**Background**

Small workshops that make pipe spools, flanged tubes and small tanks weld their round seams by hand while a helper turns the work. The seams come out uneven and the helper costs time. These shops need a rotary welding positioner with a tailstock and a torch carrier, so that one person can load the work, set the torch and let the seam run. They already own the welder and the torch. We expect to sell 200 a year.

**Goals**

- Carry 30 kg with the table level, and 20 kg with its axis horizontal. The centre of gravity lies up to 100 mm above the table and 100 mm off its axis.
- Set to any angle between those positions by hand, and stay there.
- Turn at 0.5 to 5 rpm either way, by foot or for a set time.
- Grip round work of 10 to 250 mm centrally. A 20 mm purge hose passes through the middle.
- Hold work up to 1,100 mm long at its far end with at least 500 N, also while it grows with heat.
- Carry a 1.5 kg torch with a barrel of 18 to 35 mm to any seam within 700 mm of the chuck. Longer work is turned end for end.
- Withdraw the torch at least 60 mm and return it to its setting. Trim it by 20 mm either way in two directions.
- Return 250 A from the turning work.

**Constraints**

- Single-phase 230 V and shop air at 6 bar.
- Footprint within 2.3 x 0.8 m, mass within 90 kg.
- A stop control within reach anywhere along the work. After a stop the work stays held, the torch stays up and nothing restarts by itself.
- Hand levers pass fixed parts with 25 mm for fingers (ISO 13854).
- Factory cost up to 1,800 euros.

The designer's answer:

**What the loads come to**

The table drive works hardest with the axis horizontal: 20 kg at 100 mm off the axis needs 196 N x 0.1 m = 19.6 N·m.

The tilt carries more. The table's face stands 90 mm from the tilt axis, so the work gives 196 N x 0.19 m = 37 N·m. The chuck (about 9 kg), the table (8.4 kg) and the spindle add 18 N·m, and motor and reducer, 60 mm below the axis, take 3 off. That makes about 52 N·m. At part tilt the work's offset adds about 2 N·m more.

**A bed that lets everything slide**

Tailstock and torch must both move along the work. A welded frame of two 80 x 40 x 3 steel tubes, 2 m long, would weigh about 21 kg and still need guides or rows of holes. Two slotted 40 x 80 aluminium profiles weigh about 13 kg, and their slots are the guides. They need little more than sawing, which suits the cost limit, so cross member and column use the same profile.

A boom from the positioner would have to hold slide and torch 700 mm out. I put them on a column that travels to the seam instead.

**Tilting 52 N·m by hand**

With a plain friction clamp, the operator who slackens it would have to hold 52 N·m at the table's rim: 325 N at 160 mm. A worm avoids that. The head hangs between two 30 mm trunnions in cast-iron bushes, and a 60-tooth bronze wheel sits on the far one. The single-start worm has 6.28 mm of lead on a 28 mm pitch diameter, which is 4.1 degrees, so it holds by itself. One handwheel turn gives 6 degrees.

Backlash in the worm would let the head rock, so a cap on the far trunnion pinches its bush against the wheel. This lock adds 75 N·m. Adjustable screws stop the head at 0 and 90 degrees.

**Turning the table with a free middle**

A size 030 worm reducer straight on the spindle would give 21 N·m against the 19.6 needed, and its 14 mm hollow shaft would block the purge hose. I set it 75 mm to one side and add a spur pair of 30 and 45 teeth. That raises the limit to about 30 N·m and leaves a 25 mm bore through the spindle.

The whole ratio is 5 x 40 x 1.5 = 300, so a 1,800 rpm motor gives 6 rpm. At an efficiency of 39%, 19.6 N·m asks 0.17 N·m of a motor that gives 0.64 N·m (120 W at 1,800 rpm). The reducer is the limit, so the speed board trips on a lasting overload.

The spindle runs in two 6008 bearings with centres 35 mm apart. With the axis horizontal the front one carries about 1.4 kN, small against its static rating of about 11.6 kN.

**Gripping from 10 to 250 mm**

One set of jaws cannot cover this in a single stroke. A scroll of 8 mm pitch moves three jaws by 48 mm. Their stepped top jaws also turn round on a tenon, so they grip 4 to 100, 92 to 188 and 184 to 280 mm. Two levers on the scroll replace a loose key.

**Getting the current out**

A copper-graphite brush of 20 x 32 mm presses on the table's underside. At 250 A it carries 0.4 A/mm². Its spring gives 38 N when new and 18 N after 15 mm of wear.

**Holding work that grows**

A 1,100 mm steel tube that warms by 100 K grows 1.3 mm. A screwed centre would jam or bend it. A 40 mm air cylinder yields: 0.6 N/mm² x 1,257 mm² = 754 N. A non-return fitting traps its air, so from mid-stroke 1.3 mm of growth raises the pressure from 7 to 7 x 25 / 23.7 = 7.4 bar absolute, and the force by about 6%. The 70 degree cone turns on two 6000 bearings.

The pedestal is a folded 5 mm U. At its foot the thrust makes 754 N x 0.267 m = 201 N·m, about 14 MPa.

**Bringing the torch back to the same place**

A hand slide would need setting at every seam. A 32 x 75 mm air cylinder moves a block on a size 15 profile rail, sloping at 42 degrees to the bed, and its end of stroke is the setting. Two rack tubes with knobs trim the torch by 25.5 mm either way, across the work and in reach. Keys stop the tubes from turning. Two vee jaws hold the barrel.

**How the pieces are made at 200 a year**

This volume pays for no large tools. Uprights, head, pedestal and torch plate are laser-cut and bent S235. The shape must then allow square bends and open flanges. Shafts, bushes and caps are turned. Trunnions are welded in oversize and finished in line, because welding pulls them out of line.

Only the cross sleeve and the knuckle are investment-cast A356. The sleeve joins two bores at right angles and four bosses, and milled from solid it would be mostly chips. Chuck body and pivot bushes are cast iron, which slides well on steel. Motor, reducer, tilt wheel, cylinders, valves, guide and bearings are bought.

**Stopping without dropping anything**

The stop button has its own box on a 3 m lead. It drops a self-holding relay that feeds the motor, the weld trigger and an air dump valve; only the green button pulls it in again. In automatic mode that button starts only the timer, so a reset alone never begins a seam. Non-return fittings at both lever valves trap the air in the cylinders.

**Leads, hoses, assembly and service**

The motor lead hangs in a loop that the tilt takes up. Air tubes run behind the far rail with spare coils for travel. Plugs have unlike pin counts.

The head is built first, with spindle, drive, brush, table and chuck. The side frames slide onto its trunnions, then the caps and the worm set follow. The positioner goes onto the rails, then the control box, tailstock, column and torch slide. The box cover comes off without disturbing the wiring, apart from one earth lead.

**Check against the brief**

- Load: met by calculation. 30 kg is for the level table only, where 294 N x 0.1 m = 29 N·m, and about 5 from the overhanging motor, stay below the 54 N·m of 20 kg at part tilt.
- Angle: met, 0 to 90 degrees, self-locking plus the lock, whose 75 N·m alone exceed the 54. At a worm efficiency of 40% the handwheel needs 54 / (60 x 0.4) = 2.3 N·m, about 41 N at its handle, plus a few newtons for the drag of the eased lock.
- Speed: 6 rpm at the top, met. So are both directions, by toggle, and running by foot switch or timer. An even 0.5 rpm under load is to be tested.
- Grip and hose: met, 4 to 280 mm and a 25 mm bore. Each jaw has nine teeth, so that two or three engage at full opening; with eight it would be only one or two.
- Length: met. 1,287 mm lie between the jaws' front and the retracted centre.
- End force: met for ends with a bore or centre hole of up to about 40 mm, 754 N at 6 bar. Missed for wider tubes, which slip over the 42 mm cone: they need stepped discs that centre in the tube's end and take the cone in a hole. The model below doesn't have these discs yet, and they must be in before release. At full thrust the couple may bow the rails upward by some 2 mm. That is an estimate to be tested, and the regulator can be set lower.
- Torch reach: met except beside a flange on the tailstock's side of the seam, with a torch that projects 120 mm. The column's foot meets the tailstock's base, so with a fixed holder the last 250 mm or so before the centre would be reached only by turning the work end for end, and on supported work under about 500 mm a strip in the middle would stay out of reach. So the torch holder's tube can be turned in the slide block by up to 84 degrees, and the screw that clamps it there stays clear of the tube's keyway all the way. This takes the torch's tip from about 280 mm on the chuck's side of the column to about 15 mm past it. The column's middle stops 88 mm before the pedestal, so the tip comes to 88 - 15 = 73 mm from it. With the centre at mid-stroke the work ends at least 93 + 25 - 29 = 89 mm from it, where 29 mm is the most that a tube slips over the cone, so both gaps are closed. One miss remains: the slide withdraws the torch by 75 mm x cos 42° = 56 mm towards the tailstock while it lifts it by 50 mm, so the torch would strike a flange that stands close on that side. Such a seam can only be welded with the work turned end for end, which the brief allows just for longer work. So this stays open: either the torch plate must stand upright, to lift the torch straight up beside the flange, or the buyer must agree to the turning. With the torch over the centre line, the column leaves 27 mm beside a 250 mm tube.
- Torch barrel, stroke and trim: met, 16 to 38 mm, 75 mm and 25.5 mm.
- Torch mass: 1.5 kg with its centre 100 mm from the clamp turns the swivel with 1.5 N·m. Even at a low friction of 0.15 the disc springs hold 790 N x 2 x 0.15 x 0.011 m = 2.6 N·m, and about 5 N·m when the faces are dry, so this is met by calculation. The pull of the torch's hose is to be tested.
- Welding return: the brush is rated 300 A. How warm the contacts through jaws and chuck become at 250 A is to be tested. The bearings are not insulated; the brush only offers an easier path. How much current strays through them and the earth conductor must be measured before release; if it can harm either, the bearing housing and the reducer need insulation from the head, and the tailstock's centre from its pedestal.
- Supplies: met. The motor draws at most 4.2 A of the 24 V supply's 8.4 A.
- Footprint: met, about 2,040 x 710 mm without loose leads.
- Mass: about 78 kg, an estimate to be confirmed by weighing.
- Stop: reach and restart are met. Off-centre work should not turn the table back, since the whole drive's efficiency of 39% suggests a worm of under a half, which locks itself. This is to be tested with 19.6 N·m; if the table creeps, the motor needs a brake. Holding through a long stop is missed: trapped air leaks away in time, so work must be supported before a long stop. The holding time is to be tested. Both cylinders need a rod lock that a spring closes as soon as the dump valve vents; this adds cost, and some length at the tailstock. Still to be worked out are the lock's size for 754 N at the centre, its air line, its room at the torch, where only 13 mm of rod lie free between the nuts when the slide is up, and how a locked centre keeps hold of work that shrinks as it cools. The model below doesn't have these locks yet, and they must be in before release.
- Finger gap: met, about 27 mm from the chuck levers to box and uprights.
- Cost: not costed, so the limit of 1,800 euros stays open; parts and assembly must be priced before release. Sawn profile, folded sheet, bought drives and the lack of encoder and brake serve it.

The worm's blocks don't rely on screw friction alone to stay in place along their shaft. 150 N at the handwheel's handle gives 8.3 N·m, and against a tilt stop this pushes the worm along with about 3.3 kN at a friction of 0.1. So a 5 mm dowel through the upright pins each block once the mesh is set, and bears about 170 N/mm² in shear. It stands out by 2 mm, so that it can be drawn.

design.py (build123d, millimetres) builds the pieces and their assembly, and ends with product, the parts list, where each made piece names the folder of its shop programs. Its other words: bodies: what moves as one, the first standing still; joins: how the copies of a body hold; joints: a tree, each at 0 in the pose drawn; stops: copies that meet at the end of a range; couples: gears, screws, belts and cables; followers: pushed along until they touch; springs: their two ends; cables: drawn only; order: each copy with the way it comes from, and how far; show: about six seconds of the product at work; carries: the load of its use; yearly: how many are made in a year; spec: the ratings, loads, sizes and flows of such a product; drives: what moves each axis; tools: tool points with their payload. Part 1 of 5:

FILE: design.py
"""Girth-welding rig: 30 kg tilting positioner with lever chuck, air torch slide on a column, and air tailstock."""

import math
from dataclasses import dataclass

from build123d import *


X, Y, Z = Vector(1, 0, 0), Vector(0, 1, 0), Vector(0, 0, 1)
CUT = Mode.SUBTRACT
PITCH = {3: 0.5, 4: 0.7, 5: 0.8, 6: 1, 8: 1.25, 10: 1.5}  # ISO metric coarse
DRILL_POINT = 118
EDGE_BREAK = 0.3  # on cut edges that a hand meets


@dataclass
class Hole:
    """A hole from its mouth along a way. A tapped one is drawn at its major diameter."""
    at: tuple
    way: Vector
    d: float
    depth: float
    tap: bool = False
    blind: bool = False
    ream: bool = False
    fine: float = 0
    counterbore: tuple = None
    countersink: float = 0

    @property
    def pitch(self):
        return self.fine or PITCH[self.d]

    @property
    def drill(self):
        return round(self.d - self.pitch, 2) if self.tap else round(self.d - 0.2, 2) if self.ream else self.d

    @property
    def drill_depth(self):
        return self.depth + (3 * self.pitch if self.tap else 0.5 if self.ream else 0) * self.blind

    @property
    def point(self):
        return self.drill / 2 / math.tan(math.radians(DRILL_POINT / 2))


def polar(r, angle):
    return r * math.cos(math.radians(angle)), r * math.sin(math.radians(angle))


def around(r, count, start=0):
    return [polar(r, start + 360 * k / count) for k in range(count)]


def corners(x, y):
    return [(i * x, j * y) for i in (-1, 1) for j in (-1, 1)]


# ---------------------------------------------------------------- sizes

# Bed, cross member and column: 40 x 80 profile, slot 8
PROFILE_W, PROFILE_H, PROFILE_R = 80, 40, 2
SLOT_PITCH, SLOT_W, SLOT_LIP, SLOT_INSIDE, SLOT_FLOOR, SLOT_DEEP = 40, 8.2, 4.5, 20.4, 11.2, 12.2
CORE_D, CORNER_VOID, PROFILE_SKIN, PROFILE_WEB = 6.8, 5.5, 2, 2.2
RAIL_L, RAIL_Y = 2000, 145
BOLT_Y = RAIL_Y + SLOT_PITCH / 2
CROSS_L, CROSS_X, CROSS_FRONT = 500, 760, -180
COLUMN_L, COLUMN_Y, COLUMN_Z = 900, 235, 2 * PROFILE_H
GUSSET_LEG, GUSSET_W, GUSSET_WALL, GUSSET_RIB, GUSSET_FLOOR_HOLE = 40, 28, 6, 3, 26
WASHER_T = 1.6  # ISO 7089 M8
DISC_D, DISC_BORE, DISC_T, DISC_PRESSED = 16, 8.2, 0.9, 1.05  # disc spring DIN 2093 A 16: 1.25 high when free, 790 N as pressed

# Side frames
PIVOT_X, AXIS_Z = 205, 315
FOOT_L, FOOT_SIZE, FOOT_WALL, FOOT_R, FOOT_BOLT = 400, 40, 3, 4, 16
UPRIGHT_Y, UPRIGHT_T, UPRIGHT_BEND, UPRIGHT_FLANGE = 150, 5, 5, 28
UPRIGHT_REAR, UPRIGHT_FRONT, UPRIGHT_TOP, UPRIGHT_NOSE = -102, 65, 55, 62
UPRIGHT_BOTTOM = PROFILE_H + FOOT_SIZE - AXIS_Z
FRONT_FLANGE_TOP, FLANGE_RELIEF, FLANGE_CORNER = -25, 6, 12
TIE_D, TIE_SPOTS = 16, [(-76, -190), (30, -190)]
TOP_STUD = (30, -53)
STUD_AF, STUD_L, STUD_THREAD = 14, 68, 18  # the studs keep the box a finger's 25 mm (ISO 13854) from the chuck's levers
TIE_OUTLINE = [(0, -UPRIGHT_Y), (TIE_D, -UPRIGHT_Y, 0.5), (TIE_D, UPRIGHT_Y, 0.5), (0, UPRIGHT_Y)]
TIE_HOLES = [Hole((0, 0, s * UPRIGHT_Y), -s * Z, 8, 20, tap=True, blind=True) for s in (1, -1)]
STUD_OUTLINE = [(0, -STUD_THREAD), (8, -STUD_THREAD, 0.8), (8, -3), (6.2, -3), (6.2, 0), (17, 0), (17, STUD_L), (0, STUD_L)]
STUD_HOLES = [Hole((0, 0, STUD_L), -Z, 8, 14, tap=True, blind=True)]

# Tilt pivots
TRUNNION_D, TRUNNION_PLAY, TRUNNION_STUB_D, TRUNNION_STUB_L = 30, 0.1, 25, 9
BUSH_D, BUSH_L, BUSH_FLANGE_D, BUSH_FLANGE_T, BUSH_SCREW_R = 44, 19, 74, 9, 30
CAP_D, CAP_T, CAP_GAP = 62, 5, 0.4
BUSH_FACE = UPRIGHT_Y + UPRIGHT_T + BUSH_FLANGE_T
BUSH_SCREWS = around(BUSH_SCREW_R, 3)
BUSH_OUTLINE = [(TRUNNION_D, -BUSH_L, 0.8), (BUSH_D, -BUSH_L, 0.8), (BUSH_D, 0), (BUSH_FLANGE_D, 0), (BUSH_FLANGE_D, BUSH_FLANGE_T, 1.5), (TRUNNION_D, BUSH_FLANGE_T, 0.5)]
BUSH_HOLES = [Hole((x, y, 0), Z, 6, BUSH_FLANGE_T, tap=True) for x, y in BUSH_SCREWS]
CAP_OUTLINE = [(8.5, 0), (CAP_D, 0, 0.3), (CAP_D, CAP_T, 1), (8.5, CAP_T)]
# The far cap sits on flats and pinches its bush against the tilt wheel. Its screw locks the tilt with 75 N m; eased, it leaves the drag of two disc springs
LOCK_CAP_T, LOCK_FLATS, LOCK_TENON, LOCK_POCKET, LOCK_EASED = 10, 24, 4, 5, 60
LOCK_CAP_OUTLINE = [(8.5, 0), (CAP_D, 0, 0.3), (CAP_D, LOCK_CAP_T, 1), (8.5, LOCK_CAP_T)]

# Tilt stops: a square pin on the head meets a set screw in each of two blocks, with the table level and with the spindle on the centre's line
TILT_RANGE, STOP_SIZE, STOP_R, STOP_L, STOP_BLOCK_L, STOP_SCREW_RISE, STOP_GAP, STOP_SCREW_L = 90, 16, 40, 15, 20, 12, 4, 30
STOP_HOLES = [Hole((0, 0, STOP_GAP + STOP_SIZE), -Z, 8, STOP_SIZE, tap=True)]

# Tilt worm between two thrust bearings, and its throated wheel, greased
TILT_MODULE, TILT_TEETH, WORM_PITCH_D = 2, 60, 28
WORM_LEAD, WHEEL_PITCH_D = math.pi * TILT_MODULE, TILT_MODULE * TILT_TEETH
WORM_Y, WORM_DROP = 128, (WHEEL_PITCH_D + WORM_PITCH_D) / 2
WHEEL_W, WHEEL_HUB_D, WHEEL_HUB_L = 16, 50, 8
WORM_SHAFT_D, WORM_SHAFT_FRONT, WORM_SHAFT_REAR = 15, 54, -158
WORM_HALF, WORM_THREAD_HALF, WORM_HUB_D, WORM_PIN_Z, HANDWHEEL_PIN_Z, PIN_D = 28, 17, 22, -23, -137, 4
WORM_TIP_D, WORM_ROOT_D = WORM_PITCH_D + 2 * TILT_MODULE, WORM_PITCH_D - 2.5 * TILT_MODULE
WORM_ROOT_GAP = 1.4  # 0.08 of backlash
WORM_RUN_OUT = 4  # both ends of the thread are coned to below its root, so that it runs out blunt
THRUST_D, THRUST_H, THRUST_WASHER_T = 28, 9, 3.2  # 51102
BLOCK_T, BLOCK_W, BLOCK_BORE, BLOCK_RECESS, BLOCK_SCREW, WORM_BUSH_L = 18, 36, 21, 2, 11, 15
BLOCK_X, BLOCK_RISE = WORM_HALF + THRUST_H - BLOCK_RECESS + BLOCK_T / 2, UPRIGHT_Y - WORM_Y
HANDWHEEL_D, HANDWHEEL_HUB_L, HANDWHEEL_RIM = 125, 28, 14
WORM_OUTLINE = [(WORM_SHAFT_D, -WORM_HALF, 0.5), (WORM_HUB_D, -WORM_HALF, 0.5), (WORM_HUB_D, -WORM_THREAD_HALF), (WORM_TIP_D, WORM_RUN_OUT - WORM_THREAD_HALF),
                (WORM_TIP_D, WORM_THREAD_HALF - WORM_RUN_OUT), (WORM_HUB_D, WORM_THREAD_HALF), (WORM_HUB_D, WORM_HALF, 0.5), (WORM_SHAFT_D, WORM_HALF, 0.5)]
WORM_HOLES = [Hole((0, WORM_HUB_D / 2, WORM_PIN_Z), -Y, PIN_D, WORM_HUB_D)]
WORM_SHAFT_OUTLINE = [(0, WORM_SHAFT_REAR), (WORM_SHAFT_D - 0.03, WORM_SHAFT_REAR, 0.8), (WORM_SHAFT_D - 0.03, WORM_SHAFT_FRONT, 0.8), (0, WORM_SHAFT_FRONT)]
WORM_SHAFT_HOLES = [Hole((0, WORM_SHAFT_D / 2, z), -Y, PIN_D, WORM_SHAFT_D) for z in (WORM_PIN_Z, HANDWHEEL_PIN_Z)]
BLOCK_HOLES = [Hole((s * BLOCK_SCREW, BLOCK_RISE, BLOCK_T / 2), -Y, 6, 8.5, tap=True, blind=True) for s in (1, -1)]

# Head, about the crossing of the tilt axis and the spindle
HEAD_W, HEAD_H, HEAD_T, HEAD_BEND, HEAD_NEAR, HEAD_FAR = 112, 50, 5, 5, -128, 112
END_T, END_GAP, COVER_T, COVER_SCREW_X = 12, 0.3, 6, 42
HEAD_TOP, HEAD_UNDER = HEAD_H / 2, -HEAD_H / 2 - COVER_T
HOUSING_D, HOUSING_FLANGE_D, HOUSING_FLANGE_T, HOUSING_SCREW_R, HOUSING_BOTTOM, HOUSING_TOP = 80, 106, 7, 46, 3, 62
HOUSING_SCREWS = around(HOUSING_SCREW_R, 6, 30)
BRUSH_SCREW_Y, BRUSH_SCREW_ZS = 60, (10, -6)
CHANNEL_HOLES = ([Hole((x, y, HEAD_TOP), -Z, 5, HEAD_T, tap=True) for x, y in HOUSING_SCREWS]
                 + [Hole((x, y, z), -X if x > 0 else X, 5, HEAD_T, tap=True) for x, y in corners(HEAD_W / 2, BRUSH_SCREW_Y) for z in BRUSH_SCREW_ZS])
END_HOLES = [Hole((s * COVER_SCREW_X, -HEAD_H / 2, END_T / 2), Y, 6, 12, tap=True, blind=True) for s in (1, -1)]
END_BORE = Hole((0, 0, END_T), -Z, TRUNNION_STUB_D, END_T)
DOWEL_D, DOWEL_X, DOWEL_DEEP = 5, 22, 10  # two dowels and the reducer's pilot fix the spur pair's centres
END_DOWEL = Hole((DOWEL_X, -HEAD_H / 2, END_T / 2), Y, DOWEL_D, DOWEL_DEEP + 1, ream=True, blind=True)
END_YS = (HEAD_FAR - END_T / 2, HEAD_NEAR + END_T / 2)
COVER_SCREWS, COVER_DOWELS = [(s * COVER_SCREW_X, y) for s in (1, -1) for y in END_YS], [(DOWEL_X, y) for y in END_YS]
DRIVE_TRUNNION_L, IDLE_TRUNNION_L = BUSH_FACE + LOCK_TENON - HEAD_FAR, BUSH_FACE + CAP_GAP + HEAD_NEAR
KEY_W, KEY_H, KEY_L, KEY_DEEP, KEY_TOP = 8, 7, 16, 4, 3.3  # DIN 6885 A
WHEEL_KEY_Z, WHEEL_KEY_L = 12, 22

# Spindle in two 6008 bearings
BEARING_BORE, BEARING_D, BEARING_W, BEARING_ZS = 40, 68, 15, (6, 41)
CIRCLIP_T, CIRCLIP_GROOVE_D, CIRCLIP_GROOVE_W = 2.5, 71, 2.65  # DIN 472, 68
SPACER_L = BEARING_ZS[1] - BEARING_ZS[0] - BEARING_W
BEARING_TOP = BEARING_ZS[1] + BEARING_W
SPINDLE_BORE, SPINDLE_END, GEAR_SEAT_D, GEAR_SEAT_END, NUT_THREAD, NUT_PITCH, NUT_T = 25, -24, 38, -12.5, 35, 1.5, 9
SPINDLE_SHOULDER_D, SPINDLE_FLANGE_D, SPINDLE_FLANGE_T, SPIGOT_D, SPINDLE_KEY_Z = 48, 90, 12, 50, -3
TABLE_D, TABLE_T, TABLE_UNDER, TABLE_SCREW_R, TABLE_ANGLE = 320, 14, 76, 36, -10
TABLE_TOP = TABLE_UNDER + TABLE_T
TABLE_SLOT_W, TABLE_SLOT_RS, TABLE_SLOT_ANGLES, TABLE_RINGS, RING_DEEP = 11, (68, 104), (40, 160, 280), (125, 142), 0.4
TABLE_SCREWS, TABLE_SCREW_SINK = around(TABLE_SCREW_R, 4, 15), 8.5
CHUCK_BOLTS = around(45, 3, 60)
HOUSING_OUTLINE = [(60, HOUSING_BOTTOM, 0.5), (HOUSING_D - 0.05, HOUSING_BOTTOM, 1), (HOUSING_D - 0.05, HEAD_TOP), (HOUSING_FLANGE_D, HEAD_TOP), (HOUSING_FLANGE_D, HEAD_TOP + HOUSING_FLANGE_T, 0.8),
                   (HOUSING_D, HEAD_TOP + HOUSING_FLANGE_T), (HOUSING_D, HOUSING_TOP, 0.8), (BEARING_D, HOUSING_TOP, 0.8), (BEARING_D, BEARING_TOP + CIRCLIP_GROOVE_W),
                   (CIRCLIP_GROOVE_D, BEARING_TOP + CIRCLIP_GROOVE_W), (CIRCLIP_GROOVE_D, BEARING_TOP), (BEARING_D, BEARING_TOP), (BEARING_D, BEARING_ZS[0]), (60, BEARING_ZS[0])]
HOUSING_HOLES = [Hole((x, y, HEAD_TOP + HOUSING_FLANGE_T), -Z, 5.5, HOUSING_FLANGE_T) for x, y in HOUSING_SCREWS]
OUTER_SPACER_OUTLINE = [(61, 0, 0.3), (BEARING_D - 0.3, 0, 0.5), (BEARING_D - 0.3, SPACER_L, 0.5), (61, SPACER_L, 0.3)]
INNER_SPACER_OUTLINE = [(BEARING_BORE + 0.3, 0, 0.5), (SPINDLE_SHOULDER_D, 0, 0.3), (SPINDLE_SHOULDER_D, SPACER_L, 0.3), (BEARING_BORE + 0.3, SPACER_L, 0.5)]
SPINDLE_OUTLINE = [(SPINDLE_BORE, SPINDLE_END, 0.5), (NUT_THREAD, SPINDLE_END, 1), (NUT_THREAD, GEAR_SEAT_END - 3), (32.6, GEAR_SEAT_END - 3), (32.6, GEAR_SEAT_END),
                   (GEAR_SEAT_D - 0.04, GEAR_SEAT_END, 0.5), (GEAR_SEAT_D - 0.04, BEARING_ZS[0] + 0.6), (BEARING_BORE + 0.01, BEARING_ZS[0] + 0.6, 0.5), (BEARING_BORE + 0.01, BEARING_TOP),
                   (SPINDLE_SHOULDER_D, BEARING_TOP), (SPINDLE_SHOULDER_D, TABLE_UNDER - SPINDLE_FLANGE_T), (SPINDLE_FLANGE_D, TABLE_UNDER - SPINDLE_FLANGE_T, 0.8), (SPINDLE_FLANGE_D, TABLE_UNDER, 0.5),
                   (SPIGOT_D - 0.05, TABLE_UNDER), (SPIGOT_D - 0.05, TABLE_TOP + 4, 1), (SPINDLE_BORE, TABLE_TOP + 4, 1)]
SPINDLE_HOLES = [Hole((x, y, TABLE_UNDER), -Z, 8, SPINDLE_FLANGE_T, tap=True) for x, y in TABLE_SCREWS]
TABLE_HOLES = ([Hole((x, y, TABLE_T), -Z, 9, TABLE_T, counterbore=(14, TABLE_SCREW_SINK)) for x, y in TABLE_SCREWS]
               + [Hole((x, y, TABLE_T), -Z, 8, TABLE_T, tap=True) for x, y in CHUCK_BOLTS])

# Spur pair, worm reducer and gear motor
SPUR_MODULE, GEAR_TEETH, PINION_TEETH, SPUR_BACKLASH = 2, 45, 30, 0.15
PINION_Y = -SPUR_MODULE * (GEAR_TEETH + PINION_TEETH) / 2
GEAR_Z, GEAR_W, GEAR_HUB_D, PINION_Z, PINION_W, PINION_HUB_D = -14, 16, 52, -15, 18, 26
REDUCER_RATIO, GEARHEAD_RATIO, MOTOR_RPM = 40, 5, 1800
REDUCER_W, REDUCER_SHAFT_L, REDUCER_CENTRES, REDUCER_SPIGOT_D, REDUCER_BORE, REDUCER_FLANGE_X = 58, 63, 30, 55, 14, -70
REDUCER_Z = HEAD_UNDER - REDUCER_W / 2
REDUCER_SCREWS, PILOT_DEEP, PINION_HOLE_D = around(32.5, 4, 45), 2.2, 34
MOTOR_FRAME, MOTOR_D, GEARHEAD_L, MOTOR_L, MOTOR_FLANGE_T, MOTOR_SCREWS = 90, 80, 55, 100, 10, around(52, 4, 45)
PINION_HUB_Z, PINION_TOP, PINION_SHAFT_END = REDUCER_Z + REDUCER_SHAFT_L / 2, PINION_Z + PINION_W, -108
PINION_KEY_W, PINION_KEY_L, PINION_KEY_Z, PINION_KEY_DEEP, PINION_KEY_TOP = 5, 56, -32, 3, 2.3  # DIN 6885 A
PINION_SHOULDER = REDUCER_Z - REDUCER_SHAFT_L / 2 + 1
GEAR_OUTLINE = [(GEAR_SEAT_D, GEAR_Z, 0.5), (SPUR_MODULE * (GEAR_TEETH + 2), GEAR_Z), (SPUR_MODULE * (GEAR_TEETH + 2), GEAR_Z + GEAR_W), (GEAR_HUB_D, GEAR_Z + GEAR_W), (GEAR_HUB_D, BEARING_ZS[0], 0.8), (GEAR_SEAT_D, BEARING_ZS[0], 0.8)]
PINION_OUTLINE = [(REDUCER_BORE, PINION_HUB_Z, 0.5), (PINION_HUB_D, PINION_HUB_Z, 1), (PINION_HUB_D, PINION_Z), (SPUR_MODULE * (PINION_TEETH + 2), PINION_Z), (SPUR_MODULE * (PINION_TEETH + 2), PINION_TOP), (REDUCER_BORE, PINION_TOP, 0.8)]
PINION_SHAFT_OUTLINE = [(0, PINION_SHAFT_END), (10, PINION_SHAFT_END, 1), (10, PINION_SHOULDER - 3), (7.8, PINION_SHOULDER - 3), (7.8, PINION_SHOULDER), (REDUCER_BORE - 0.04, PINION_SHOULDER, 0.5),
                        (REDUCER_BORE - 0.04, PINION_TOP), (20, PINION_TOP), (20, PINION_TOP + 5, 0.8), (0, PINION_TOP + 5)]

# Welding return brush
# It follows 15 mm of wear before its leads reach the strap, pressed with 38 N when new and 18 N when worn.
BRUSH_Y, BRUSH_W, BRUSH_T, BRUSH_BOTTOM, BRUSH_PLAY, BRUSH_POCKET = -112, 32, 20, 18, 0.4, 5
INSULATOR_T, INSULATOR_YS, INSULATOR_ZS = 8, (-144, -48), (-12, 60)
HOLDER_T, HOLDER_W, HOLDER_SEAT_Z, HOLDER_SEAT_L, STRAP_L, STRAP_SCREW = 1.5, 64, -10, 24, 20, 26
STRAP_Z = INSULATOR_ZS[1] - STRAP_L / 2
BRUSH_RISE = HOLDER_T + BRUSH_PLAY / 2 + BRUSH_T / 2
# A back nut holds the terminal's bolt in the insulator. The brush's lug is locked between it and a second nut, and the welder's goes under the third.
EARTH_STUD, RETURN_BOLT_L, RETURN_NUT_T, RETURN_WASHER_T, LOCK_WASHER_T = (-62, 48), 50, 8.4, 2, 2.2
LUG_T, LUG_REACH, LUG_BARREL, LUG_ANGLE = 3, 20, 25, -45
SPRING_D, SPRING_WIRE, SPRING_COILS, SPRING_FREE = 15, 1.4, 10, 60
SPRING_L = BRUSH_BOTTOM + BRUSH_POCKET - HOLDER_SEAT_Z - HOLDER_T
INSULATOR_HOLES = ([Hole((BRUSH_SCREW_Y, z, INSULATOR_T), -Z, 5.5, INSULATOR_T) for z in BRUSH_SCREW_ZS] + [Hole((-EARTH_STUD[0], EARTH_STUD[1], INSULATOR_T), -Z, 10.5, INSULATOR_T)]
                   + [Hole((-BRUSH_Y + s * STRAP_SCREW, STRAP_Z, INSULATOR_T), -Z, 4, INSULATOR_T, tap=True) for s in (1, -1)])

# Lever chuck, from the table's face
CHUCK_D, CHUCK_BORE, CHUCK_HUB_D, CHUCK_UNDER, CHUCK_FACE, CHUCK_RIB_TOP, CHUCK_RIB_W, CHUCK_RIB_BLEND, CHUCK_BOLT_SEAT = 200, 60, 112, 23.7, 40, 45, 44, 3, 29
RETAINER_D, RETAINER_T, RETAINER_SCREWS = 124, 8, around(45, 3, 30)
SCROLL_D, SCROLL_BOTTOM, SCROLL_FLOOR, SCROLL_TOP = 192, 8.1, 20, 23.5
SCROLL_PITCH, SCROLL_START, SCROLL_TURNS, SCROLL_RIDGE, SCROLL_ANGLE = 8, 60, 4, 3.8, 20
JAW_W, JAW_FOOT_W, JAW_FOOT_TOP, JAW_PLAY, JAW_TIP, JAW_LAND, JAW_END, JAW_STEP = 20, 28, 30, 0.1, 2, 3, 96, 50
JAW_SEAT, JAW_LOW, JAW_HIGH, JAW_SET_BACK, JAW_BEVEL, JAW_TRAVEL, JAW_ANGLES = 42, 54, 70, 4, 3, 48, (0, 120, 240)
# The top jaws grip 4 to 100 from outside, and turned round on their tenons 92 to 188 with their tails and 184 to 280 with their steps.
TENON_R, TENON_W, TENON_H, TENON_PLAY, JAW_SCREW_PITCH, JAW_SCREW_SINK = 71, 6, 3, 0.05, 18, 5.5
TENON_SLOT = TENON_H + 0.3
JAW_SCREWS = [(TENON_R + s * JAW_SCREW_PITCH / 2, 0) for s in (-1, 1)]
TOOTH_T, TOOTH_DEEP, TOOTH_RADII, TOOTH_SPAN = 3.8, 3.5, (58, 96), (22, 94)  # nine teeth, of which two or three engage at full opening
JAW_BOTTOM = CHUCK_UNDER + JAW_PLAY / 2
LEVER_W, LEVER_T, LEVER_RS, LEVER_SCREWS = 22, 6, (64, 196), (73, 89)
SKIRT_BORE, SKIRT_BOTTOM, LEVER_SLOT_W = RETAINER_D + 1, SCROLL_BOTTOM - LEVER_T, LEVER_W + 0.2  # slots in the scroll's skirt take the levers' torque
CHUCK_OUTLINE = [(CHUCK_BORE, RETAINER_T, 0.5), (CHUCK_HUB_D - 0.1, RETAINER_T, 0.8), (CHUCK_HUB_D - 0.1, CHUCK_UNDER), (CHUCK_D, CHUCK_UNDER, 0.5), (CHUCK_D, CHUCK_RIB_TOP, 1), (CHUCK_BORE, CHUCK_RIB_TOP, 0.5)]
CHUCK_HOLES = [Hole((x, y, CHUCK_FACE), -Z, 9, CHUCK_FACE - RETAINER_T, counterbore=(14, CHUCK_FACE - CHUCK_BOLT_SEAT)) for x, y in CHUCK_BOLTS]
CHUCK_BACK_HOLES = [Hole((x, y, RETAINER_T), Z, 5, 10, tap=True, blind=True) for x, y in RETAINER_SCREWS]
RETAINER_OUTLINE = [(SPIGOT_D, 0, 0.8), (RETAINER_D, 0, 0.5), (RETAINER_D, RETAINER_T, 0.5), (CHUCK_BORE - 0.05, RETAINER_T), (CHUCK_BORE - 0.05, RETAINER_T + 3, 0.5), (SPIGOT_D, RETAINER_T + 3, 0.5)]
RETAINER_HOLES = [Hole((x, y, 0), Z, 9, RETAINER_T) for x, y in CHUCK_BOLTS] + [Hole((x, y, 0), Z, 5.5, RETAINER_T, countersink=11.2) for x, y in RETAINER_SCREWS]
SCROLL_OUTLINE = [(CHUCK_HUB_D, SCROLL_BOTTOM, 0.5), (SKIRT_BORE, SCROLL_BOTTOM), (SKIRT_BORE, SKIRT_BOTTOM, 0.5), (SCROLL_D, SKIRT_BOTTOM, 0.8), (SCROLL_D, SCROLL_TOP), (CHUCK_HUB_D, SCROLL_TOP)]
SCROLL_HOLES = [Hole((s * r, 0, SCROLL_BOTTOM), Z, 5, 7, tap=True, blind=True) for s in (1, -1) for r in LEVER_SCREWS]
LEVER_HOLES = [Hole((r, 0, 0), Z, 5.5, LEVER_T, countersink=11.2) for r in LEVER_SCREWS]
JAW_HOLES = [Hole((x, y, JAW_SEAT), -Z, 5, 12, tap=True, blind=True) for x, y in JAW_SCREWS]
TOP_JAW_HOLES = [Hole((x, y, JAW_LOW), -Z, 5.5, JAW_LOW - JAW_SEAT, counterbore=(9, JAW_SCREW_SINK)) for x, y in JAW_SCREWS]

# Control box, from the foot of the side that faces the positioner
BOX_X, BOX_Y, BOX_Z = 215, -(UPRIGHT_Y + UPRIGHT_T + STUD_L), 80
BOX_L, BOX_W, BOX_H, BOX_T = 280, 115, 230, 1.5
PANEL_X, PANEL_FLANGE, PANEL_SCREW_IN, PANEL_SCREW_ZS, TAPPING_PILOT = BOX_L / 2 - 1, 20, 13, (90, -103), 2.7
PANEL_W, PANEL_H = BOX_W - 2 * BOX_T, BOX_H - 2 * BOX_T
LOUVRE_L, LOUVRE_W, LOUVRE_H, LOUVRE_X, LOUVRE_Z, LOUVRE_PITCH, LOUVRE_ROWS = 42, 10, 4, 64, 58, 20, 7
HANDLE_SPAN, HANDLE_H, HANDLE_W = 116, 44, 24
CONTROL_PITCH, CONTROL_ROWS = 30, (90, 50)
LAMP_AT, BUTTON_AT, KNOB_AT, TIMER_AT = (-CONTROL_PITCH, CONTROL_ROWS[0]), (0, CONTROL_ROWS[0]), (0, 12), (0, -50)
TOGGLES_AT = [(CONTROL_PITCH, CONTROL_ROWS[0]), *((k * CONTROL_PITCH, CONTROL_ROWS[1]) for k in (-1, 0, 1))]  # power, auto or pedal, weld, direction
TIMER_CUT, TIMER_DEEP = 45, 80  # DIN 43700, 48 x 48
DIAL_RS, DIAL_TICKS, DIAL_SWEEP, TICK_W, TICK_DEEP = (17, 21), 11, 300, 0.3, 0.3
INLET_AT, INLET_CUT, INLET_SCREW, GLAND_AT = (14, -62), (28, 32), 19, (-4, 96)
SOCKETS_AT = [(6, 65), (38, 65), (38, 30), (6, 30)]  # motor, weld trigger, pedal, stop button
DUMP_AT, DUMP_ANGLE, DUMP_SCREWS, DUMP_PORT, DUMP_PILOT, DUMP_COIL = (-30, -5), 90, [(-22.75, 13), (22.75, 13)], 9.75, 14, 29  # air dump valve on the rear panel
# The stop button's box has a 3 m lead, so that it stands by the operator at any length of work; it is drawn stowed
STATION_AT, STATION_SIZE, STATION_SEAM, STATION_H, STATION_GLAND, COIL_AT, COIL_R, COIL_TURNS = (20, -240), 68, 27, 53, 24, (-120, -155), 62, 6
BOX_STUDS = [(PIVOT_X + x - BOX_X, AXIS_Z + z - BOX_Z) for x, z in (*TIE_SPOTS, TOP_STUD)]
SUPPLY_AT, SUPPLY_SIZE, SUPPLY_SCREWS, SUPPLY_PITCH = (-15, 118), (194, 55, 26), corners(75, 17), 9.5
BOARD_AT, BOARD_SIZE, BOARD_T, BOARD_SCREWS, STANDOFF_L = (-25, -68), (130, 70), 1.6, corners(60, 30), 10
BOARD_PLUGS = {"supply": (-58, 13), "motor": (-58, -8), "trigger": (30, -29), "run": (57, 20), "timer": (57, 9), "lamp": (57, -2), "weld": (57, -13),
               "speed": (45, 29), "reset": (32, 29), "air": (20, 29)}
BOX_EARTH, FRONT_EARTH, REAR_EARTH, COVER_EARTH = (-104, -18), (-36, 10), (-32, -50), (-105, 48)
EARTH_LUG_T, EARTH_WASHER_T, EARTH_NUT_T, STUD_FLANGE_T = 1, 0.5, 3.2, 1
PEDAL_AT, PEDAL_ANGLE, PEDAL_L, PEDAL_W, PEDAL_H, PEDAL_HINGE = (494, -234), -6, 136, 78, 38, (-52, 20)

# Tailstock, from the foot of the pedestal's web
TAIL_X, TAIL_BASE_L, TAIL_BASE_W, TAIL_BASE_T, TAIL_BASE_X, TAIL_BOLT_X, TAIL_SLOT = 1745, 380, 120, 8, 52, 40, (9, 25)
PEDESTAL_T, PEDESTAL_BEND, PEDESTAL_HALF, PEDESTAL_DEEP = 5, 5, (46, 32), (78, 28)  # at the foot, at the top
TAIL_SLOT_Y = BOLT_Y - 4
TAIL_AXIS = AXIS_Z - PROFILE_H - TAIL_BASE_T
PEDESTAL_H = TAIL_AXIS + 32
PEDESTAL_LEAN = math.atan((PEDESTAL_HALF[0] - PEDESTAL_HALF[1]) / PEDESTAL_H)
TAIL_VALVE_AT, TAIL_REGULATOR_AT = (34, 102), (24, 130)
CONE_D, CONE_L, CONE_ANGLE, CONE_TIP = 42, 47, 70, 1
CENTRE_BEARING, CONE_BEARING_Z = (10, 26, 8), 5  # 6000
STUB_D, STUB_NECK, STUB_ENGAGED, CONE_RECESS = 18, 22, 12, 4
STUB_SEAT_D, STUB_SEAT_END, STUB_GROOVE_D, STUB_GROOVE_W = CENTRE_BEARING[0] - 0.01, STUB_NECK + 2 * CENTRE_BEARING[2], 9.6, 1.1  # g6, and a DIN 471 groove
CONE_SEAT, CONE_BORE = CONE_BEARING_Z + 2 * CENTRE_BEARING[2], CENTRE_BEARING[1] - 0.01  # M7
CONE_SHOULDER = CONE_L - (CONE_D - CONE_TIP) / 2 / math.tan(math.radians(CONE_ANGLE / 2))
CONE_OUTLINE = [(CONE_BORE, 0, 0.5), (CONE_D, 0, 1), (CONE_D, CONE_SHOULDER), (CONE_TIP, CONE_L), (0, CONE_L), (0, CONE_SEAT + CONE_RECESS), (21, CONE_SEAT + CONE_RECESS), (21, CONE_SEAT), (CONE_BORE, CONE_SEAT),
                (CONE_BORE, CONE_BEARING_Z), (27.2, CONE_BEARING_Z), (27.2, CONE_BEARING_Z - 1.3), (CONE_BORE, CONE_BEARING_Z - 1.3)]
STUB_OUTLINE = [(0, 0), (STUB_D, 0, 0.8), (STUB_D, STUB_NECK - 1.5, 0.5), (14, STUB_NECK - 1.5), (14, STUB_NECK), (STUB_SEAT_D, STUB_NECK), (STUB_SEAT_D, STUB_SEAT_END), (STUB_GROOVE_D, STUB_SEAT_END),
                (STUB_GROOVE_D, STUB_SEAT_END + STUB_GROOVE_W), (STUB_SEAT_D, STUB_SEAT_END + STUB_GROOVE_W), (STUB_SEAT_D, STUB_SEAT_END + 3, 0.5), (0, STUB_SEAT_END + 3)]
STUB_HOLES = [Hole((0, 0, 0), Z, 12, STUB_ENGAGED + 1, tap=True, blind=True, fine=1.25)]


@dataclass
class AirCylinder:
    """A round nose-mounted cylinder, from the shoulder behind its nose."""
    bore: float
    stroke: float
    barrel: float
    length: float
    cap: float
    nose: float
    nose_l: float
    nut: float
    rod: float
    thread: float
    tip: float


RAM = AirCylinder(bore=40, stroke=50, barrel=45, length=140, cap=23, nose=30, nose_l=16, nut=41, rod=16, thread=12, tip=46)
FEED = AirCylinder(bore=32, stroke=75, barrel=37, length=147, cap=18, nose=24, nose_l=14, nut=32, rod=12, thread=10, tip=44)
ROD_THREAD_L, ROD_PITCH, NOSE_PITCH, NOSE_NUT_T = 21, 1.25, 2, 7
G18, G14 = (9.73, 0.907), (13.16, 1.337)  # ISO 228 air ports: diameter, pitch
AIR_TUBE, PORT_DEEP, FITTING_L, ELBOW_RISE, ELBOW_L = 6, 7, 16, 13, 21
BRANCH_PITCH, BRANCH_L, CHECK_L, TIE_W, TIE_T, TIE_PITCH = 13, 32, 26, 2.5, 1, AIR_TUBE + 0.3
VALVE_L, VALVE_W, VALVE_T, VALVE_OUTLET, VALVE_EXHAUST, VALVE_SCREWS, VALVE_PIVOT = 55, 35, 22, 11, 19.5, [(-13, -11), (-13, 11)], (0, -40, 24)
REGULATOR_W, REGULATOR_RISE, REGULATOR_SCREWS, REGULATOR_LUG = 40, 24, [(-8, 54), (8, 54)], 4
COLUMN_VALVE_AT, COLUMN_REGULATOR_AT = (SLOT_PITCH / 2 - VALVE_SCREWS[0][0], 0), (-25, 72)  # the valve's screws end in the column's slot
VALVE_PLATE_Z, VALVE_PLATE_T, VALVE_PLATE_XS, VALVE_PLATE_YS, VALVE_PLATE_BOLTS = 365, 5, (-45, 52), (-25, 136), [(SLOT_PITCH / 2, 70), (SLOT_PITCH / 2, 105)]
VALVE_PLATE_HOLES = [Hole((cx + x, cy + y, VALVE_PLATE_T), -Z, 4, VALVE_PLATE_T, tap=True)
                     for (cx, cy), screws in ((COLUMN_VALVE_AT, VALVE_SCREWS), (COLUMN_REGULATOR_AT, REGULATOR_SCREWS)) for x, y in screws]

# Torch slide: x up the cylinder, z out of the column's face
TORCH_Z, TORCH_ANGLE = 752, 42
PLATE_L, PLATE_W, PLATE_T, PLATE_BEND, PLATE_FLANGE, PLATE_SLOT, PLATE_SLOT_Y = 220, 76, 6, 8, 76, (9, 26), 26
# Both screws go into one slot of the column, where the drawn-in slide leaves them free: one through a slot of the plate, one through a hole.
PLATE_SCREWS = [((y * math.sin(math.radians(TORCH_ANGLE)) - SLOT_PITCH / 2) / math.cos(math.radians(TORCH_ANGLE)), y) for y in (-PLATE_SLOT_Y, PLATE_SLOT_Y)]
PLATE_SLOT_X, PLATE_SPARE_D = -PLATE_SCREWS[0][0], 5
PLATE_SPARES, FLANGE_SPARES = [(-100, s * 16) for s in (1, -1)], [(s * 27, 54) for s in (1, -1)]
GUIDE_L, GUIDE_X, GUIDE_SIZE, GUIDE_PITCH, GUIDE_SINK, GUIDE_H, CARRIAGE_SCREWS = 170, -5, 15, 60, 4.5, 28, corners(13, 13)  # profile rail 15
GUIDE_SCREWS = [GUIDE_X + k * GUIDE_PITCH for k in (-1, 0, 1)]
SLIDE_X, SLIDE_XS, SLIDE_W, SLIDE_T, SLIDE_SINK = 35, (-25, 43), 56, 28, 7.5
SLIDE_Z = PLATE_T + GUIDE_H
FEED_Z = SLIDE_Z + SLIDE_T / 2
PLATE_HOLES = [Hole((x, 0, PLATE_T), -Z, 4, PLATE_T, tap=True) for x in GUIDE_SCREWS]
SLIDE_HOLES = [Hole((x, y, SLIDE_T), -Z, 4.5, SLIDE_T, counterbore=(8, SLIDE_SINK)) for x, y in CARRIAGE_SCREWS]
# The tube's screw is on the side that the tube's keyway never meets while the torch holder is turned by up to 84 degrees
SLIDE_SIDE_HOLES = [Hole((SLIDE_XS[1], 0, SLIDE_T / 2), -X, FEED.thread, 14, tap=True, blind=True, fine=ROD_PITCH), Hole((0, SLIDE_W / 2, SLIDE_T / 2), -Y, 8, SLIDE_W / 2 - 10, tap=True)]

# Torch holder
TRIM_ANGLE, TRIM_TRAVEL = 6, 25.5  # the racks' ends stop the pinions
TUBE_D, TUBE_WALL, TUBE_L, TUBE_GROUND = 25, 4, 180, 24.95
# A brass key, pressed and pinned in each sleeve, runs in a keyway of its tube
GIB_W, GIB_H, GIB_L, GIB_TIGHT, GIB_PLAY, GIB_PIN_D, GIB_PIN_L = 6, 4, 36, 0.02, 0.05, 3, 6
GIB_BACK, KEYWAY_FLOOR, KEYWAY_START = (TUBE_D + GIB_H) / 2 + 0.2, (TUBE_D - GIB_H) / 2, 15
RACK_MODULE, RACK_MIDDLE, RACK_GAPS, RACK_BACKLASH, TRIM_TEETH = 1, 62, 19, 0.1, 17
RACK_LINE = TUBE_D / 2 - RACK_MODULE
TRIM_CENTRES = RACK_LINE + RACK_MODULE * TRIM_TEETH / 2
SLEEVE_Z, SLEEVE_D, SLEEVE_L, SLEEVE_SECOND, SLEEVE_NECK_D, SLEEVE_NECK_X = TUBE_L - RACK_MIDDLE, 36, 46, (-20, 58), 20, -9
BOSS_D, BOSS_L, BOSS_BORE, BOSS_FLOOR, STEM_D, LOCK_BOSS_D, LOCK_BOSS_TOP = 27, 40, 20, -8, 10, 16, 24
CAST_BLEND = 1.5
STEM_END, STEM_FLAT, KNOB_Z, KNOB_HUB_D, KNOB_HUB_L, KNOB_T, KNOB_DS = 48, 4.2, 32, 20, 12, 10, (48, 34)
KNUCKLE_D, KNUCKLE_L, KNUCKLE_FACE, PLUG_D, PLUG_L, PLUG_TIGHT = 32, 36, 18, 17.5, 20, 0.03
KNUCKLE_X = SLEEVE_SECOND[0] - RACK_MIDDLE - KNUCKLE_FACE
ARM_D, ARM_JOURNAL, ARM_END, ARM_STUD = 26, 18, 46, 14
# The swivel's cap sits on flats, so that it cannot turn the screw; two disc springs keep 5 N m of friction
ARM_CAP_T, ARM_CAP_SINK, ARM_FLATS, ARM_TENON, ARM_POCKET = 9, 3.5, 13, 2.5, 3
# The loose vee hinges on one eye bolt, whose nut sets it to barrels of 16 to 38; the other eye bolt swings in and clamps.
VEE_L, VEE_T, VEE_H, VEE_EAR, VEE_DEEP, VEE_MOUTH, VEE_SHOULDER, VEE_ROOT, VEE_TRAVEL = 72, 24, 28, 15, 10, 26, 18, 3.5, 28
VEE_SCREW, VEE_SCREW_L, VEE_SCREW_D, EYE_D, EYE_T, FORK_W = (VEE_L - VEE_EAR) / 2, 60, 6, 14, 7, 7.2  # DIN 444 M6
TUBE_HOLES = [Hole((0, 0, 0), Z, PLUG_D, PLUG_L + 2, ream=True, blind=True), Hole((TUBE_D / 2, 0, PLUG_L / 2), -X, PIN_D, TUBE_D)]
KNUCKLE_HOLES = [Hole((KNUCKLE_FACE + PLUG_L / 2, 0, PLUG_D / 2), -Z, PIN_D, PLUG_D)]
LOCK_HOLES = [Hole((0, -LOCK_BOSS_TOP, 0), Y, 6, LOCK_BOSS_TOP - 11, tap=True), Hole((*SLEEVE_SECOND, LOCK_BOSS_TOP), -Z, 6, LOCK_BOSS_TOP - 11, tap=True)]
GIB_PIN_HOLES = [Hole((-SLEEVE_D / 2, 0, 0), X, GIB_PIN_D, GIB_H), Hole((*SLEEVE_SECOND, -SLEEVE_D / 2), Z, GIB_PIN_D, GIB_H)]
GIB_HOLES = [Hole((GIB_BACK, 0, 0), -X, GIB_PIN_D, GIB_H)]
TRIM_PINION_OUTLINE = [(0, -BOSS_L / 2), (STEM_D - 0.05, -BOSS_L / 2, 0.5), (STEM_D - 0.05, BOSS_FLOOR + 0.1), (RACK_MODULE * (TRIM_TEETH + 2), BOSS_FLOOR + 0.1), (RACK_MODULE * (TRIM_TEETH + 2), -BOSS_FLOOR - 0.1),
                       (STEM_D - 0.05, -BOSS_FLOOR - 0.1), (STEM_D - 0.05, STEM_END, 0.5), (0, STEM_END)]
TRIM_BUSH_OUTLINE = [(STEM_D, -BOSS_FLOOR, 0.5), (BOSS_BORE + 0.04, -BOSS_FLOOR, 0.5), (BOSS_BORE + 0.04, BOSS_L / 2), (24, BOSS_L / 2), (24, BOSS_L / 2 + 3, 0.5), (STEM_D, BOSS_L / 2 + 3, 0.3)]
KNOB_HOLES = [Hole((KNOB_HUB_D / 2, 0, KNOB_Z + KNOB_HUB_L / 2), -X, 5, KNOB_HUB_D / 2 - 4, tap=True), Hole((0, 0, KNOB_Z), Z, STEM_D, STEM_END - KNOB_Z + 0.5, blind=True, ream=True)]
ARM_TAIL = -KNUCKLE_L / 2 - ARM_TENON
ARM_OUTLINE = [(0, ARM_TAIL), (ARM_JOURNAL - 0.05, ARM_TAIL, 0.5), (ARM_JOURNAL - 0.05, KNUCKLE_L / 2), (ARM_D, KNUCKLE_L / 2), (ARM_D, ARM_END, 0.5),
               (7.8, ARM_END), (7.8, ARM_END + 2.5), (10, ARM_END + 2.5), (10, ARM_END + ARM_STUD + 1, 1), (0, ARM_END + ARM_STUD + 1)]
ARM_HOLES = [Hole((0, 0, ARM_TAIL), Z, 8, 17, tap=True, blind=True)]
ARM_CAP_OUTLINE = [(8.5, 0), (ARM_D, 0, 0.3), (ARM_D, ARM_CAP_T, 1.5), (DISC_D + 0.5, ARM_CAP_T), (DISC_D + 0.5, ARM_CAP_T - ARM_CAP_SINK), (8.5, ARM_CAP_T - ARM_CAP_SINK)]
VEE_PIN = Hole((-VEE_SCREW, VEE_EAR / 2, VEE_T / 2), -Z, VEE_SCREW_D, VEE_T, ream=True)
FIXED_VEE_HOLES = [Hole((VEE_SCREW, VEE_EAR, 0), -Y, VEE_SCREW_D + 0.4, VEE_EAR), Hole((0, VEE_H, 0), -Y, 10, VEE_H - 6, tap=True)]
VEE_FORK, VEE_NOTCH = (-1, FORK_W, VEE_EAR), (1, VEE_SCREW_D + 0.4, 11)  # slots in the ends: side, width, depth


# ---------------------------------------------------------------- features

def at(point, way=Z, across=None):
    """The place whose z points along way."""
    return Location(Plane(origin=point, x_dir=across, z_dir=way))


def rod(d, start, way, length, mode=Mode.ADD):
    with Locations(at(start, way)):
        Cylinder(d / 2, length, align=(Align.CENTER, Align.CENTER, Align.MIN), mode=mode)


def disc(d, z0, z1, mode=Mode.ADD):
    rod(d, (0, 0, z0), Z, z1 - z0, mode)


def block(x0, x1, y0, y1, z0, z1, mode=Mode.ADD):
    with Locations(((x0 + x1) / 2, (y0 + y1) / 2, (z0 + z1) / 2)):
        Box(abs(x1 - x0), abs(y1 - y0), abs(z1 - z0), mode=mode)


def polygon(points, plane=Plane.XY):
    with BuildSketch(plane, mode=Mode.PRIVATE) as sketch:
        with BuildLine():
            Polyline(*points, close=True)
        make_face()
    return sketch.sketch


def hexagon(af, z0, z1, mode=Mode.ADD):
    extrude(polygon(around(af / math.sqrt(3), 6), Plane.XY.offset(z0)), z1 - z0, dir=Z, mode=mode)


def chamfered(outline):
    """(radius, z) points of a turned outline given as (diameter, z) or (diameter, z, chamfer)."""
    points = [Vector(p[0] / 2, p[1]) for p in outline]
    out = []
    for k, (p, given) in enumerate(zip(points, outline)):
        out += [p + (q - p).normalized() * given[2] for q in (points[k - 1], points[(k + 1) % len(points)])] if len(given) > 2 else [p]
    return [(p.X, p.Y) for p in out]


def turn(outline, mode=Mode.ADD):
    revolve(polygon(chamfered(outline), Plane.XZ), Axis.Z, mode=mode)


def drill(holes):
    for hole in holes:
        steps = [(0, -1), (hole.d, -1), (hole.d, hole.depth)]
        if hole.counterbore:
            wide, deep = hole.counterbore
            steps[1:2] = [(wide, -1), (wide, deep), (hole.d, deep)]
        if hole.countersink:
            steps[1:2] = [(hole.countersink + 2, -1), (hole.d, (hole.countersink - hole.d) / 2)]
        if hole.blind and hole.drill < hole.d:
            steps += [(hole.drill, hole.depth), (hole.drill, hole.drill_depth)]
        steps.append((0, hole.drill_depth + hole.point * hole.blind))
        add(at(hole.at, hole.way) * Solid.revolve(polygon(chamfered(steps), Plane.XZ).face(), 360, Axis.Z), mode=CUT)


def bent(points, t, r, plane):
    """The section of a sheet along a centre line with square bends of inside radius r."""
    with BuildSketch(plane, mode=Mode.PRIVATE) as sketch:
        with BuildLine():
            FilletPolyline(*points, radius=r + t / 2)
            offset(amount=t / 2, side=Side.BOTH, kind=Kind.ARC)
        make_face()
        for end, inner in ((points[0], points[1]), (points[-1], points[-2])):
            way = (Vector(end) - Vector(inner)).normalized()
            with Locations(Location(Vector(end) + way * t / 2, math.degrees(math.atan2(way.Y, way.X)))):
                Rectangle(t, 2 * t, mode=CUT)
    return sketch.sketch


def keyway(radius, z, width, length, deep):
    """A closed shaft keyway towards +x."""
    with BuildSketch(Plane.YZ.offset(radius - deep), mode=Mode.PRIVATE) as sketch:
        with Locations((0, z)):
            SlotOverall(length, width, rotation=90)
    extrude(sketch.sketch, deep + 1, dir=X, mode=CUT)


def gear_face(module, teeth, backlash):
    """Involute teeth of 20 degrees, the first on +x."""
    pitch, pressure = module * teeth / 2, math.radians(20)
    base, root, tip = pitch * math.cos(pressure), pitch - 1.25 * module, pitch + module

    def half(r):
        roll = math.acos(min(base / r, 1))
        return math.degrees(math.pi / 2 / teeth - backlash / 2 / pitch + math.tan(pressure) - pressure - math.tan(roll) + roll)

    radii, step, edges = (max(base, root), pitch, tip), 360 / teeth, []
    for a in (k * step for k in range(teeth)):
        for s in (-1, 1):
            edges.append(Edge.make_three_point_arc(*(polar(r, a + s * half(r)) for r in radii)))
            if base > root:
                edges.append(Edge.make_line(polar(root, a + s * half(root)), polar(base, a + s * half(root))))
        edges.append(Edge.make_three_point_arc(*(polar(tip, a + s * half(tip)) for s in (-1, 0, 1))))
        edges.append(Edge.make_three_point_arc(*(polar(root, a + b) for b in (half(root), step / 2, step - half(root)))))
    return Face(Wire.combine(edges)[0])


def cut_teeth(module, teeth, backlash, z0, z1):
    """Replaces a slice of a turned blank with a solid toothed one."""
    disc(module * (teeth + 4), z0, z1, CUT)
    extrude(Pos(0, 0, z0) * gear_face(module, teeth, backlash), z1 - z0, dir=Z)


def flats(af, z0, z1):
    for s in (1, -1):
        block(-af, af, s * af / 2, s * af, z0, z1, CUT)


def tenon_pocket(d, af):
    """Takes a shaft of diameter d with two flats."""
    with BuildSketch(mode=Mode.PRIVATE) as pocket:
        RectangleRounded(d + 1, af, (d - math.sqrt(d ** 2 - af ** 2)) // 2 + 1)
    return pocket.sketch


def rebore(outline):
    """Opens the bore of a toothed wheel again."""
    bore = min(p[0] for p in outline)
    (z0, c0), (z1, c1) = sorted(p[1:] for p in outline if p[0] == bore)
    turn([(0, z0), (bore + 2 * c0, z0), (bore, z0 + c0), (bore, z1 - c1), (bore + 2 * c1, z1), (0, z1)], CUT)


def turned(outline, holes=()):
    with BuildPart(mode=Mode.PRIVATE) as piece:
        turn(outline)
        drill(holes)
    return piece.part


# ---------------------------------------------------------------- bed

def profile_section():
    """Outline and voids of the slotted profile."""
    a, b, core = PROFILE_W / 2, PROFILE_H / 2, SLOT_PITCH / 2
    knee = SLOT_DEEP - (SLOT_INSIDE - SLOT_FLOOR) / 2
    half = [(SLOT_W / 2, 0), (SLOT_W / 2, SLOT_LIP), (SLOT_INSIDE / 2, SLOT_LIP), (SLOT_INSIDE / 2, knee), (SLOT_FLOOR / 2, SLOT_DEEP)]
    quarter = ([(a - deep, side) for side, deep in half[::-1]] + [(a, b)]
               + [(core + side, b - deep) for side, deep in half] + [(core - side, b - deep) for side, deep in half[::-1]])
    neck, waist = core - SLOT_INSIDE / 2 - PROFILE_WEB, core - CORE_D / 2 - 3
    heart = [(waist, b - SLOT_DEEP - PROFILE_WEB), (neck, b - SLOT_DEEP - PROFILE_WEB + waist - neck), (neck, b - PROFILE_SKIN)]

    def whole(points):
        upper = points + [(-x, y) for x, y in points[::-1]]
        return upper + [(-x, -y) for x, y in upper]

    inset = PROFILE_SKIN + CORNER_VOID / 2
    voids = [[(x + i * CORNER_VOID / 2, y + j * CORNER_VOID / 2) for i, j in ((-1, -1), (1, -1), (1, 1), (-1, 1))] for x, y in corners(a - inset, b - inset)]
    return whole(quarter), [whole(heart), *voids]


def profile(length):
    outline, voids = profile_section()
    with BuildPart() as bar:
        extrude(polygon(outline), length, dir=Z)
        fillet(bar.edges().filter_by(Axis.Z).filter_by(lambda e: abs(e.center().X * e.center().Y) > PROFILE_W * PROFILE_H / 4 - 1), PROFILE_R)
        for void in voids:
            extrude(polygon(void), length, dir=Z, mode=CUT)
        for s in (1, -1):
            rod(CORE_D, (s * SLOT_PITCH / 2, 0, 0), Z, length, CUT)
    return bar.part


def make_rail():
    return profile(RAIL_L)


def make_cross_member():
    return profile(CROSS_L)


def make_column():
    return profile(COLUMN_L)

# ---------------------------------------------------------------- side frames and tilt

FOOT_HOLES = [Hole((s * (FOOT_L / 2 - FOOT_BOLT), 0, FOOT_WALL), -Z, 9, FOOT_WALL) for s in (1, -1)]


def make_foot():
    with BuildPart() as foot:
        with BuildSketch(Plane.YZ):
            with Locations((0, FOOT_SIZE / 2)):
                RectangleRounded(FOOT_SIZE, FOOT_SIZE, FOOT_R)
                RectangleRounded(FOOT_SIZE - 2 * FOOT_WALL, FOOT_SIZE - 2 * FOOT_WALL, FOOT_R - FOOT_WALL, mode=CUT)
        extrude(amount=FOOT_L / 2, both=True)
        mitres = [(-FOOT_L / 2, 0), (FOOT_L / 2, 0), (FOOT_L / 2 - FOOT_SIZE, FOOT_SIZE), (FOOT_SIZE - FOOT_L / 2, FOOT_SIZE)]
        extrude(polygon(mitres, Plane.XZ), FOOT_SIZE, both=True, mode=Mode.INTERSECT)
        drill(FOOT_HOLES)
    return foot.part


BLOCK_SCREWS = [(x, -WORM_DROP + z) for x, z in corners(BLOCK_X, BLOCK_SCREW)]
# The blocks are pushed against the thrust bearings and into mesh before their screws are tightened.
# Then a hole is drilled and reamed through the upright into each block, for a dowel that stands out by 2 mm.
BLOCK_DOWEL_L, BLOCK_DOWEL_DEEP = 12, 5
BLOCK_DOWELS = [(s * BLOCK_X, -WORM_DROP) for s in (1, -1)]
BLOCK_DOWEL_HOLE = Hole((0, BLOCK_RISE, BLOCK_T / 2), -Y, DOWEL_D, BLOCK_DOWEL_DEEP + 1, ream=True, blind=True)
FAR_UPRIGHT_HOLES = [Hole((x, 0, z), Y, 7, UPRIGHT_T) for x, z in BLOCK_SCREWS] + [Hole((x, 0, z), Y, DOWEL_D, UPRIGHT_T, ream=True) for x, z in BLOCK_DOWELS]


def upright(side, holes):
    """A flanged side plate about the pivot; its flanges point to that side in y."""
    t, bend = UPRIGHT_T, UPRIGHT_T + UPRIGHT_BEND
    rear, front = UPRIGHT_REAR + t / 2, UPRIGHT_FRONT - t / 2
    with BuildPart() as plate:
        line = [(rear, side * UPRIGHT_FLANGE), (rear, side * t / 2), (front, side * t / 2), (front, side * UPRIGHT_FLANGE)]
        extrude(bent(line, t, UPRIGHT_BEND, Plane.XY.offset(UPRIGHT_BOTTOM)), UPRIGHT_TOP - UPRIGHT_BOTTOM, dir=Z)
        block(UPRIGHT_FRONT - bend - 3, UPRIGHT_FRONT, -UPRIGHT_FLANGE, UPRIGHT_FLANGE, FRONT_FLANGE_TOP, UPRIGHT_TOP, CUT)
        block(0, UPRIGHT_NOSE, 0, side * t, FRONT_FLANGE_TOP + FLANGE_RELIEF, UPRIGHT_TOP)
        fillet(plate.edges().filter_by(Axis.Y).group_by(Axis.Z)[-1].sort_by(Axis.X)[-1], UPRIGHT_TOP)
        tips = plate.edges().filter_by(Axis.X).filter_by(lambda e: abs(e.center().Y) > UPRIGHT_FLANGE - 1 and e.center().Z > UPRIGHT_BOTTOM + 1)
        fillet(tips, FLANGE_CORNER)
        for d, (x, z) in [(BUSH_D + 0.3, (0, 0)), *((6.6, (y, x)) for x, y in BUSH_SCREWS), *((8.5, spot) for spot in TIE_SPOTS), *holes]:
            rod(d, (x, 0, z), side * Y, t, CUT)
    return plate.part


def make_near_upright():
    return upright(-1, [(8.5, TOP_STUD)])


def make_far_upright():
    with BuildPart() as plate:
        add(upright(1, []))
        drill(FAR_UPRIGHT_HOLES)
    return plate.part


def make_tie_rod():
    return turned(TIE_OUTLINE, TIE_HOLES)


def make_box_stud():
    with BuildPart() as stud:
        turn(STUD_OUTLINE)
        hexagon(STUD_AF, -STUD_THREAD, STUD_L, Mode.INTERSECT)
        drill(STUD_HOLES)
    return stud.part


def make_stop_pin():
    with BuildPart() as pin:
        block(-STOP_SIZE / 2, STOP_SIZE / 2, -STOP_SIZE / 2, STOP_SIZE / 2, 0, STOP_L)
    return pin.part


def make_stop_block():
    """About its screw's tip."""
    with BuildPart() as stop:
        block(-STOP_SIZE / 2, STOP_SIZE / 2, -STOP_SCREW_RISE, STOP_BLOCK_L - STOP_SCREW_RISE, STOP_GAP, STOP_GAP + STOP_SIZE)
        drill(STOP_HOLES)
    return stop.part


def make_pivot_bush():
    return turned(BUSH_OUTLINE, BUSH_HOLES)


def make_pivot_cap():
    return turned(CAP_OUTLINE)


def make_lock_cap():
    with BuildPart() as cap:
        turn(LOCK_CAP_OUTLINE)
        extrude(tenon_pocket(TRUNNION_D, LOCK_FLATS), LOCK_POCKET, mode=CUT)
    return cap.part


def make_tilt_worm():
    root, tip = WORM_ROOT_D / 2, WORM_TIP_D / 2 + 0.3
    mouth = WORM_ROOT_GAP / 2 + (tip - root) * math.tan(math.radians(20))
    gap = polygon([(root, -WORM_ROOT_GAP / 2), (tip, -mouth), (tip, mouth), (root, WORM_ROOT_GAP / 2)], Plane.XZ).face()
    groove = Solid.sweep(gap, Wire([Edge.make_helix(WORM_LEAD, WORM_LEAD, root)]), is_frenet=True)
    turns = math.ceil(WORM_THREAD_HALF / WORM_LEAD) + 1
    with BuildPart() as worm:
        turn(WORM_OUTLINE)
        for k in range(-turns, turns):
            add(Pos(0, 0, k * WORM_LEAD) * groove, mode=CUT)
        drill(WORM_HOLES)
    return worm.part


def make_worm_shaft():
    return turned(WORM_SHAFT_OUTLINE, WORM_SHAFT_HOLES)


def make_worm_block():
    with BuildPart() as bearing:
        disc(BLOCK_W, 0, BLOCK_T)
        block(-BLOCK_W / 2, BLOCK_W / 2, 0, BLOCK_RISE, 0, BLOCK_T)
        seat = BLOCK_T - BLOCK_RECESS
        turn([(0, 0), (BLOCK_BORE, 0), (BLOCK_BORE, seat - 0.5), (BLOCK_BORE + 1, seat), (THRUST_D + 1, seat), (THRUST_D + 1, BLOCK_T), (0, BLOCK_T)], CUT)
        drill([BLOCK_DOWEL_HOLE, *BLOCK_HOLES])
    return bearing.part
